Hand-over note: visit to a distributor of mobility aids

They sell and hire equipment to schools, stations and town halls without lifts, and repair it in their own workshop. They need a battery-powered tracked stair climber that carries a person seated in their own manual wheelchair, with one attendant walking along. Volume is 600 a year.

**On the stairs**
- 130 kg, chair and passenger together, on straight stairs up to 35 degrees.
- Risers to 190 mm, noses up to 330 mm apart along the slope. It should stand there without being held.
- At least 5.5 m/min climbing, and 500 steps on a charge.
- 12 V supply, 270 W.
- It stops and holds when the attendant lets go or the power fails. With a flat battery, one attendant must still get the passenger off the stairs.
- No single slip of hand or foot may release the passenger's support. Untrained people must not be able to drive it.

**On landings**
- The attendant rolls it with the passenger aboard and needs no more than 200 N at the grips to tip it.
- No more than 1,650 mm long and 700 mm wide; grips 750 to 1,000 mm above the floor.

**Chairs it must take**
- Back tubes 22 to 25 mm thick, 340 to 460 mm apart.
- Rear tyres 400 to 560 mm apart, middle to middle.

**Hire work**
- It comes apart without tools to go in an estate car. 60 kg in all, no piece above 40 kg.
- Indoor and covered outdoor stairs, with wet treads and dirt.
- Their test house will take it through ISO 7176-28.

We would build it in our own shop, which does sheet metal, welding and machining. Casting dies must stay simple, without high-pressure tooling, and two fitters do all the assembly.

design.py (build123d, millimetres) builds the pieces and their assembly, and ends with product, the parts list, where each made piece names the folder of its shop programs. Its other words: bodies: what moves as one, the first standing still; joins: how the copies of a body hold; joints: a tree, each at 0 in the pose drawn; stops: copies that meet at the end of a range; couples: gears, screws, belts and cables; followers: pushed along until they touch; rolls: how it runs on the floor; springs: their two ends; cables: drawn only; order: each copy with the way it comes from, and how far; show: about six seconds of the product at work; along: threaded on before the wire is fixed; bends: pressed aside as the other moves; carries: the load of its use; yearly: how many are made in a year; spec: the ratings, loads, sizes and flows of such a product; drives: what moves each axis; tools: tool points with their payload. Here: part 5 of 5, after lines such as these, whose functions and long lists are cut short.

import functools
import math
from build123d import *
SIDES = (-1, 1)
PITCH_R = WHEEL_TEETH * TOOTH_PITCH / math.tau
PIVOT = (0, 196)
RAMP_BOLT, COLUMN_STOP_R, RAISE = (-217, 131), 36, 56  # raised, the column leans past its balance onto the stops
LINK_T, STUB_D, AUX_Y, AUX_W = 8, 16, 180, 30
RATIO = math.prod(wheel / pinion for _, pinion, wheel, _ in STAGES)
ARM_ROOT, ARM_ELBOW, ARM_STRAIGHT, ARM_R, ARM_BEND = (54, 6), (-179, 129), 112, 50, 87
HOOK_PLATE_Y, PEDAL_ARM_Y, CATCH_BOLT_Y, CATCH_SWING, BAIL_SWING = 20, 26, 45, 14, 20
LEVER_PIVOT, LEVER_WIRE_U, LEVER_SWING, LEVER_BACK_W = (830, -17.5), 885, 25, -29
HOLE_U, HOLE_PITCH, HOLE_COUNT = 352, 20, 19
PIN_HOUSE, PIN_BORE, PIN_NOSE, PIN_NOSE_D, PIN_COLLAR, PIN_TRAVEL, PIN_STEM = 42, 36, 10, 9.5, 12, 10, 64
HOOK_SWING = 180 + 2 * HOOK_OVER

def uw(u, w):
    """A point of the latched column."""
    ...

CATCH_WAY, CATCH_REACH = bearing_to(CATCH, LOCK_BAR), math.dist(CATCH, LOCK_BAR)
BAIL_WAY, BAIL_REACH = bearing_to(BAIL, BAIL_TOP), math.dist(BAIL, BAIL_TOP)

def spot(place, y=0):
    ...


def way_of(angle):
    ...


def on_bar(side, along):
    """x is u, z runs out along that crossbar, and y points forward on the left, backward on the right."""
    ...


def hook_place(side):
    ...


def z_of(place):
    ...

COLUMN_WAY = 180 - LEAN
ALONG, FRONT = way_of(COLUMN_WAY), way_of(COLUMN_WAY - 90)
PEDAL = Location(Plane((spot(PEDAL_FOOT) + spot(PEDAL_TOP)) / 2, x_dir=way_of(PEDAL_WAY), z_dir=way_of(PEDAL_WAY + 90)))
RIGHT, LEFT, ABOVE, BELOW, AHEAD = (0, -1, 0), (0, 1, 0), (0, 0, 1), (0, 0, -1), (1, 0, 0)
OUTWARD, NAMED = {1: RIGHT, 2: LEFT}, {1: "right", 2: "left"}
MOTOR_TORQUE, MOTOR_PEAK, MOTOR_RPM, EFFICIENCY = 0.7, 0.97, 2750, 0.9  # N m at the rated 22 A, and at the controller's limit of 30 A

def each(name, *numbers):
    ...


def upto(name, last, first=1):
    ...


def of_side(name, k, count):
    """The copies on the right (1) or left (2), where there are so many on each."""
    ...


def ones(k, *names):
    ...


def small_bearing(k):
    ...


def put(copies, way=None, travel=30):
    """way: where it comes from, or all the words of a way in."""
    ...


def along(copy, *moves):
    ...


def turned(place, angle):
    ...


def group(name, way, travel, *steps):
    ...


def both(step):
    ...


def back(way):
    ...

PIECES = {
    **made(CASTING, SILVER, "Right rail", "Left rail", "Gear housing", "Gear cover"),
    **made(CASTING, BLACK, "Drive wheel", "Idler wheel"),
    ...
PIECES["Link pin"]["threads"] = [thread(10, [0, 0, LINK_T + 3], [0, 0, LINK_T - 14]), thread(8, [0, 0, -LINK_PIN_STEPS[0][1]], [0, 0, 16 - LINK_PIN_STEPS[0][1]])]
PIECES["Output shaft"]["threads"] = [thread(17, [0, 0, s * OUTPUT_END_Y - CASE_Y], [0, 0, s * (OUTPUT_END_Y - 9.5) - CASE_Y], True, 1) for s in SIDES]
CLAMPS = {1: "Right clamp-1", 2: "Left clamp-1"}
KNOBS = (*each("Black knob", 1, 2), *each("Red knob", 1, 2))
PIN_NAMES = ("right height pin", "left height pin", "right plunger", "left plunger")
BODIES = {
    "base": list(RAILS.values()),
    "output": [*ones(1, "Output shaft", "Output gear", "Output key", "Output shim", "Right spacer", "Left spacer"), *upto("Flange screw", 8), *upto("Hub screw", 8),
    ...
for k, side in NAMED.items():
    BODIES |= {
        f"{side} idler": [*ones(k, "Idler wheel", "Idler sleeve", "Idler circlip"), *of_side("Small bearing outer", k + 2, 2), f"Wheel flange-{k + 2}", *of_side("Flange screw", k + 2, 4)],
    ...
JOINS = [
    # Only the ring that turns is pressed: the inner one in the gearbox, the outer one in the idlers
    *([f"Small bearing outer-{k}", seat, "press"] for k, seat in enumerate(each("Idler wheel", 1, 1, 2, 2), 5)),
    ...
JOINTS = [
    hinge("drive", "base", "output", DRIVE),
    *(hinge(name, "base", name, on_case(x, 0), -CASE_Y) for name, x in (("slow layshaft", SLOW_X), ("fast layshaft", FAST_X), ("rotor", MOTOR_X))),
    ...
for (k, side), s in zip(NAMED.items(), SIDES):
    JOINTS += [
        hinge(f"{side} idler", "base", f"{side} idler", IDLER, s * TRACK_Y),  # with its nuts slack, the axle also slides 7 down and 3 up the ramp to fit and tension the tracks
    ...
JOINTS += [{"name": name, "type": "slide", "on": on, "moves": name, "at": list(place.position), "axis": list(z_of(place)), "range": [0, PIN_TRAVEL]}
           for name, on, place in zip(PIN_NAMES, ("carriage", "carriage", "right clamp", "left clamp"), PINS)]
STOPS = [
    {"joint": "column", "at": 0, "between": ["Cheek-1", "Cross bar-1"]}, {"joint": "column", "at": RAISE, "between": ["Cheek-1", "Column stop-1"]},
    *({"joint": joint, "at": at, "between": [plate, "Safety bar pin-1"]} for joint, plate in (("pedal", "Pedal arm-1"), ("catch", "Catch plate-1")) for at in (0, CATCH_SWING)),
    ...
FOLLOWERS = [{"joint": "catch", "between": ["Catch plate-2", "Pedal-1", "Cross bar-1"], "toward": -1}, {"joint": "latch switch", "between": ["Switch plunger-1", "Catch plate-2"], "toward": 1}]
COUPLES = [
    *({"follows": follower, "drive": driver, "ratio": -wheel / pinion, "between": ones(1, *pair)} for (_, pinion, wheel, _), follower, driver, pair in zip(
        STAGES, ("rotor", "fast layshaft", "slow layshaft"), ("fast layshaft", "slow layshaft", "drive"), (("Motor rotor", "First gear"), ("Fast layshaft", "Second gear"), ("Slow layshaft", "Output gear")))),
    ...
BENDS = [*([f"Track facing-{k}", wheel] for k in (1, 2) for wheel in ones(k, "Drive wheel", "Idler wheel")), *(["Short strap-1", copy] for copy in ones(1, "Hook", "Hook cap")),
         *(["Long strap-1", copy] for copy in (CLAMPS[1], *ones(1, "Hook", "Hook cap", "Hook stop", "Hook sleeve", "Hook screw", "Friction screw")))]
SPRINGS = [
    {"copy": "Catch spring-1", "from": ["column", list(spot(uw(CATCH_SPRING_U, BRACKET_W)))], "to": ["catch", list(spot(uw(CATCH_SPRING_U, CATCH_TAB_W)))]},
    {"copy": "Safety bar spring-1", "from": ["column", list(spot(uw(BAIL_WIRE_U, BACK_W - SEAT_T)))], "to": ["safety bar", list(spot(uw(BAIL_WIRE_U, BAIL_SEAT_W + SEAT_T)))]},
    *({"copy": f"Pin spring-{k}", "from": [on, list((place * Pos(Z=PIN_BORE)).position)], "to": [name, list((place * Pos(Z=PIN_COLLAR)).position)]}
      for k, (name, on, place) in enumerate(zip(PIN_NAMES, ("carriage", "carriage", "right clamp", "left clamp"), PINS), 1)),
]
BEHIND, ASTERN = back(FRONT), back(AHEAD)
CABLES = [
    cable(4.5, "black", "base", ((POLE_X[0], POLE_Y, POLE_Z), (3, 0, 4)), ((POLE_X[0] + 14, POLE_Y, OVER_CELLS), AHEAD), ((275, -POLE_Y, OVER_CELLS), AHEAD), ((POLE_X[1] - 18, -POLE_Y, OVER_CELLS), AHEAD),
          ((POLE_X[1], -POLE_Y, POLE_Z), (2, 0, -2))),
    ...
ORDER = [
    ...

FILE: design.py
    *both(lambda k: [
        put(f"Axle collar-{2 * k - 1}", OUTWARD[k], 70),
        group(f"{NAMED[k]} idler", OUTWARD[k], 80, put(f"Idler wheel-{k}"), put(small_bearing(3 + 2 * k), OUTWARD[k], 60), put(ones(k, "Idler sleeve", "Idler spacer"), OUTWARD[k], 60),
              put(small_bearing(4 + 2 * k), OUTWARD[k], 40), put(f"Idler circlip-{k}", OUTWARD[k])),
        put(f"Axle collar-{2 * k}", OUTWARD[k]), put(f"Axle nut-{k}", OUTWARD[k]),         group(f"{NAMED[k]} drive wheel", OUTWARD[k], 80, put(f"Drive wheel-{k}"), put(f"Drive hub-{k}", back(OUTWARD[k]), 60), put(of_side("Hub screw", k, 4), back(OUTWARD[k]), 60)), put(f"Shaft nut-{k}", OUTWARD[k]),
        # The track comes from its mould with facing and cord, and is slipped over the wheels from the side while the axle is slack
        group(f"{NAMED[k]} track", {"in_place": "threaded"}, 0, put(f"Track facing-{k}"), put(f"Track cord-{k}", {"in_place": "wound"}), put(f"Track-{k}", {"in_place": "poured"})),
        put(each("Wheel flange", k, k + 2), OUTWARD[k]), put(of_side("Flange screw", k, 4) + of_side("Flange screw", k + 2, 4), OUTWARD[k]),
        put(f"Roller-{k}", OUTWARD[k], 80), put(f"Roller washer-{k}", OUTWARD[k]), put(f"Roller screw-{k}", OUTWARD[k], 40),
        group(f"{NAMED[k]} link", OUTWARD[k], 110, put(f"Wheel link-{k}"), put(f"Link pin-{k}", back(OUTWARD[k]), 20), put(ones(k, "Stub axle", "Link peg"), OUTWARD[k]), put(f"Link nut-{k}", OUTWARD[k]), put(f"Link knob-{k}", OUTWARD[k]),
              put(ones(k, "Auxiliary hub", "Auxiliary tyre"), OUTWARD[k], 40), put(f"Auxiliary washer-{k}", OUTWARD[k]), put(f"Auxiliary screw-{k}", OUTWARD[k])),
        group(f"{NAMED[k]} heel", {"path": [list(back(OUTWARD[k]) * LINK_T), [0, 0, -60]]}, 0, put(f"Link heel-{k}"), put(f"Link peg-{k + 2}", OUTWARD[k])),
        put(f"Heel washer-{k}", back(OUTWARD[k]), 10), put(f"Heel screw-{k}", back(OUTWARD[k]), 25)]),
    *group("catch", {"path": [list(way_of(CATCH_WAY + 90) * 25), [0, 0, 150]]}, 0,
           put("Catch hub-1"), both(lambda k: [put(f"Catch plate-{k}", OUTWARD[k], 60)]), put("Spring tab-1", FRONT), put("Spring peg-1", FRONT),
           group("pedal", z_of(PEDAL), 120, put("Pedal-1"), put(upto("Pedal arm", 2), back(z_of(PEDAL))), both(lambda k: [put(f"Pedal hub-{k}", OUTWARD[k], 20)])),
           group("safety bar", {"path": [list(way_of(BAIL_WAY - 90) * 14), list(way_of(BAIL_WAY) * 120)]}, 0, put("Safety bar-1"), put(upto("Safety bar eye", 2), AHEAD), put("Spring seat-1", FRONT)),
           put("Safety bar pin-1", RIGHT, 150)),
    *group("column", {"turn": turned(PIVOT, 35), "from": list(way_of(COLUMN_WAY - 35)), "travel": 150}, 0,
           put("Arm-1"), put(upto("Cheek", 2), {"along": "Arm-1"}), both(lambda k: [put(f"Jaw plate-{k}", back(OUTWARD[k]), 20)]), put("Column channel-1", FRONT, 80),
           both(lambda k: [put(of_side("Weld nut", k, 2), back(OUTWARD[k]), 15), put(f"Wheel rest-{k}", spot(ARM_ELBOW) - spot(uw(*ARM_ROOT)))]),
           put("Handlebar-1", ALONG), group("back", BEHIND, 100, put("Column back-1"), put(upto("Clip nut", 2), FRONT, 10), put("Wire tube-1", FRONT, 10)), put(["Lever bracket-1", "Spring seat-2"], BEHIND),
           group("foot bracket", BEHIND, 120, put("Foot bracket-1"), both(lambda k: [put(of_side("Foot nut", k, 2), back(OUTWARD[k]), 10)]), put("Foot nut-5", FRONT), put("Spring peg-2", BEHIND),
                 put("Gland-4", BEHIND), put("Gland nut-4", FRONT, 10)),
           group("control box", ASTERN, 100, put("Control box-1"), both(lambda k: [put(of_side("Control nut", k, 2), back(OUTWARD[k]), 10)]),
                 put(ones(1, "Key switch", "Stop button", "Battery gauge", "Drive switch"), ASTERN, 35), put(upto("Panel nut", 4, 2), AHEAD, 80)),
           both(lambda k: [put(of_side("Column screw", k, 4), OUTWARD[k], 15)]),
           put("Release lever-1", BEHIND), put("Lever screw-1", RIGHT, 45), put("Lever nut-1", LEFT, 15), put("Slope indicator-1", BELOW),
           group("crank", BEHIND, 30, put("Hand crank-1"), put("Crank clip-2", back(ALONG), 90), put("Crank clip-1", back(ALONG), 60)), put(upto("Clip screw", 2), BEHIND, 15),
           both(lambda k: [put(ones(k, "Grip", "Ferrule"), OUTWARD[k], 110), put(f"Tube plug-{k}", back(OUTWARD[k]), 20)]),
           group("carriage", FRONT, 90, put("Carriage-1"),
                 both(lambda k: [put(ones(k, "Pin boss", "Bar socket"), OUTWARD[k])]),
                 both(lambda k: [
                     put(f"Pin spring-{k}", back(OUTWARD[k]), 45), put(f"Lock pin-{k}", back(OUTWARD[k]), 70), put(f"Pin nut-{k}", OUTWARD[k]), put(KNOBS[k - 1], OUTWARD[k]),
                     put(f"Crossbar-{k}", z_of(on_bar(SIDES[k - 1], 0))), put(f"Crossbar pin-{k}", ALONG, 35),
                     group(f"{NAMED[k]} clamp", z_of(on_bar(SIDES[k - 1], 0)), 130, put(CLAMPS[k]), put(f"Hook stop-{k}", back(ALONG)), put(f"Pin spring-{k + 2}", back(ALONG), 45),
                           put(f"Lock pin-{k + 2}", back(ALONG), 70), put(f"Pin nut-{k + 2}", ALONG), put(KNOBS[k + 1], ALONG), put(f"Hook screw-{k}", back(ALONG), 15),
                           group(f"{NAMED[k]} hook", back(ALONG), 45, put(f"Hook-{k}"), put(f"Hook sleeve-{k}", ALONG), put(f"Hook cap-{k}", back(Plane(hook_place(SIDES[k - 1])).x_dir))),
                           put(f"Hook washer-{k}", back(ALONG), 20), put(f"Hook nut-{k}", back(ALONG), 20)),
                     put(f"Friction screw-{k}", Plane(on_bar(SIDES[k - 1], 0)).y_dir * -SIDES[k - 1], 20),
                     put(f"Crossbar cap-{k}", z_of(on_bar(SIDES[k - 1], 0))), put(f"Cap screw-{k}", z_of(on_bar(SIDES[k - 1], 0)))]),
                 both(lambda k: [put(f"Height rail-{k}", back(OUTWARD[k]))])),
           both(lambda k: [put(of_side("Rail washer", k, 2), OUTWARD[k]), put(of_side("Rail bolt", k, 2), OUTWARD[k])]),
           put(upto("Gib", 2), BEHIND, 40), both(lambda k: [put(of_side("Gib screw", k, 2), OUTWARD[k], 14)]),
           # The belt comes sewn to its anchors and buckle
           both(lambda k: [put(f"Belt anchor-{k}", OUTWARD[k], 10)]), put(ones(1, "Long strap", "Short strap"), {"in_place": "threaded"}), put(ones(1, "Buckle", "Buckle button"), AHEAD, 60),
           both(lambda k: [put(f"Belt bolt-{k}", OUTWARD[k], 20), put(f"Belt nut-{k}", back(OUTWARD[k]), 15)]),
           put(ones(1, "Hook tape", "Loop tape"), FRONT, 10), put("Headrest-1", FRONT, 20)),
    put("Catch tube-1", RIGHT, 250), put("Catch spring-1", BEHIND, 100),
    *both(lambda k: [along(f"Catch bolt-{k}", ALONG * 110, BEHIND * 100), along(f"Catch nut-{k}", ALONG * -22, BEHIND * 250), put(ones(k, "Safety bar screw", "Catch plug"), OUTWARD[k], 100)]), put("Safety bar spring-1", ALONG, 60),
    put(ones(1, "Wire nipple", "Screw nipple"), BEHIND, 15),
]

product = {
    "name": "Tracked wheelchair stair climber",
    "yearly": 600,
    "pieces": PIECES,
    "bodies": BODIES,
    "joins": JOINS,
    "joints": JOINTS,
    "stops": STOPS,
    "couples": COUPLES,
    "followers": FOLLOWERS,
    "springs": SPRINGS,
    "bends": BENDS,
    "drives": [{"joint": "drive", "by": ["Motor-1", "Motor rotor-1"], "rated": round(MOTOR_TORQUE * RATIO * EFFICIENCY), "peak": round(MOTOR_PEAK * RATIO * EFFICIENCY),
                "speed": round(6 * MOTOR_RPM / RATIO), "brake": True}],
    "cables": CABLES,
    "order": ORDER,
    # On the level it crawls on the tracks' front ends and the auxiliary wheels, and is tipped back onto these to steer; on the stairs it crawls on the tracks alone, at 6.5 m a minute
    "rolls": {"along": [1, 0, 0], "wheels": [[f"{side} wheel", f"Auxiliary tyre-{k}"] for k, side in NAMED.items()]},
    # The chair stands with its wheels on the rests and its back tubes in the clamps, which puts the centre of chair and passenger here; each load is the greater of level floor and 35 degree stairs
    "tools": [{"on": "Column channel-1", "at": [-145, 0, 715], "payload_kg": 130}],
    "carries": [{"on": upto("Wheel rest", 2), "newtons": 1140, "way": [-0.7, 0, -0.7]}, {"on": list(CLAMPS.values()), "newtons": 1320, "way": [0.94, 0, -0.34]}],
    "show": [
        {"move": {"release": LEVER_SWING}, "seconds": 0.25}, {"move": {"pedal": CATCH_SWING}, "seconds": 0.25},
        {"move": {"column": RAISE, **dict.fromkeys(PIN_NAMES, PIN_TRAVEL)}, "seconds": 0.8},
        {"move": {"pedal": 0, "height": -4 * HOLE_PITCH, "left clamp": 20, "right clamp": 20, "left hook": HOOK_SWING, "right hook": HOOK_SWING}, "seconds": 1},
        {"move": {"release": 0, **dict.fromkeys(PIN_NAMES, 0)}, "seconds": 0.25}, {"move": {"column": 0}, "seconds": 1},
        {"move": {"drive": -330, "roll": -math.radians(330) * PITCH_R}, "seconds": 3, "steady": True}],
    "spec": {"size": [1524, 636, 922], "grams": 53500, "volts": 12, "watts": 270},  # 922 high with the headrest at the top of its tape
}
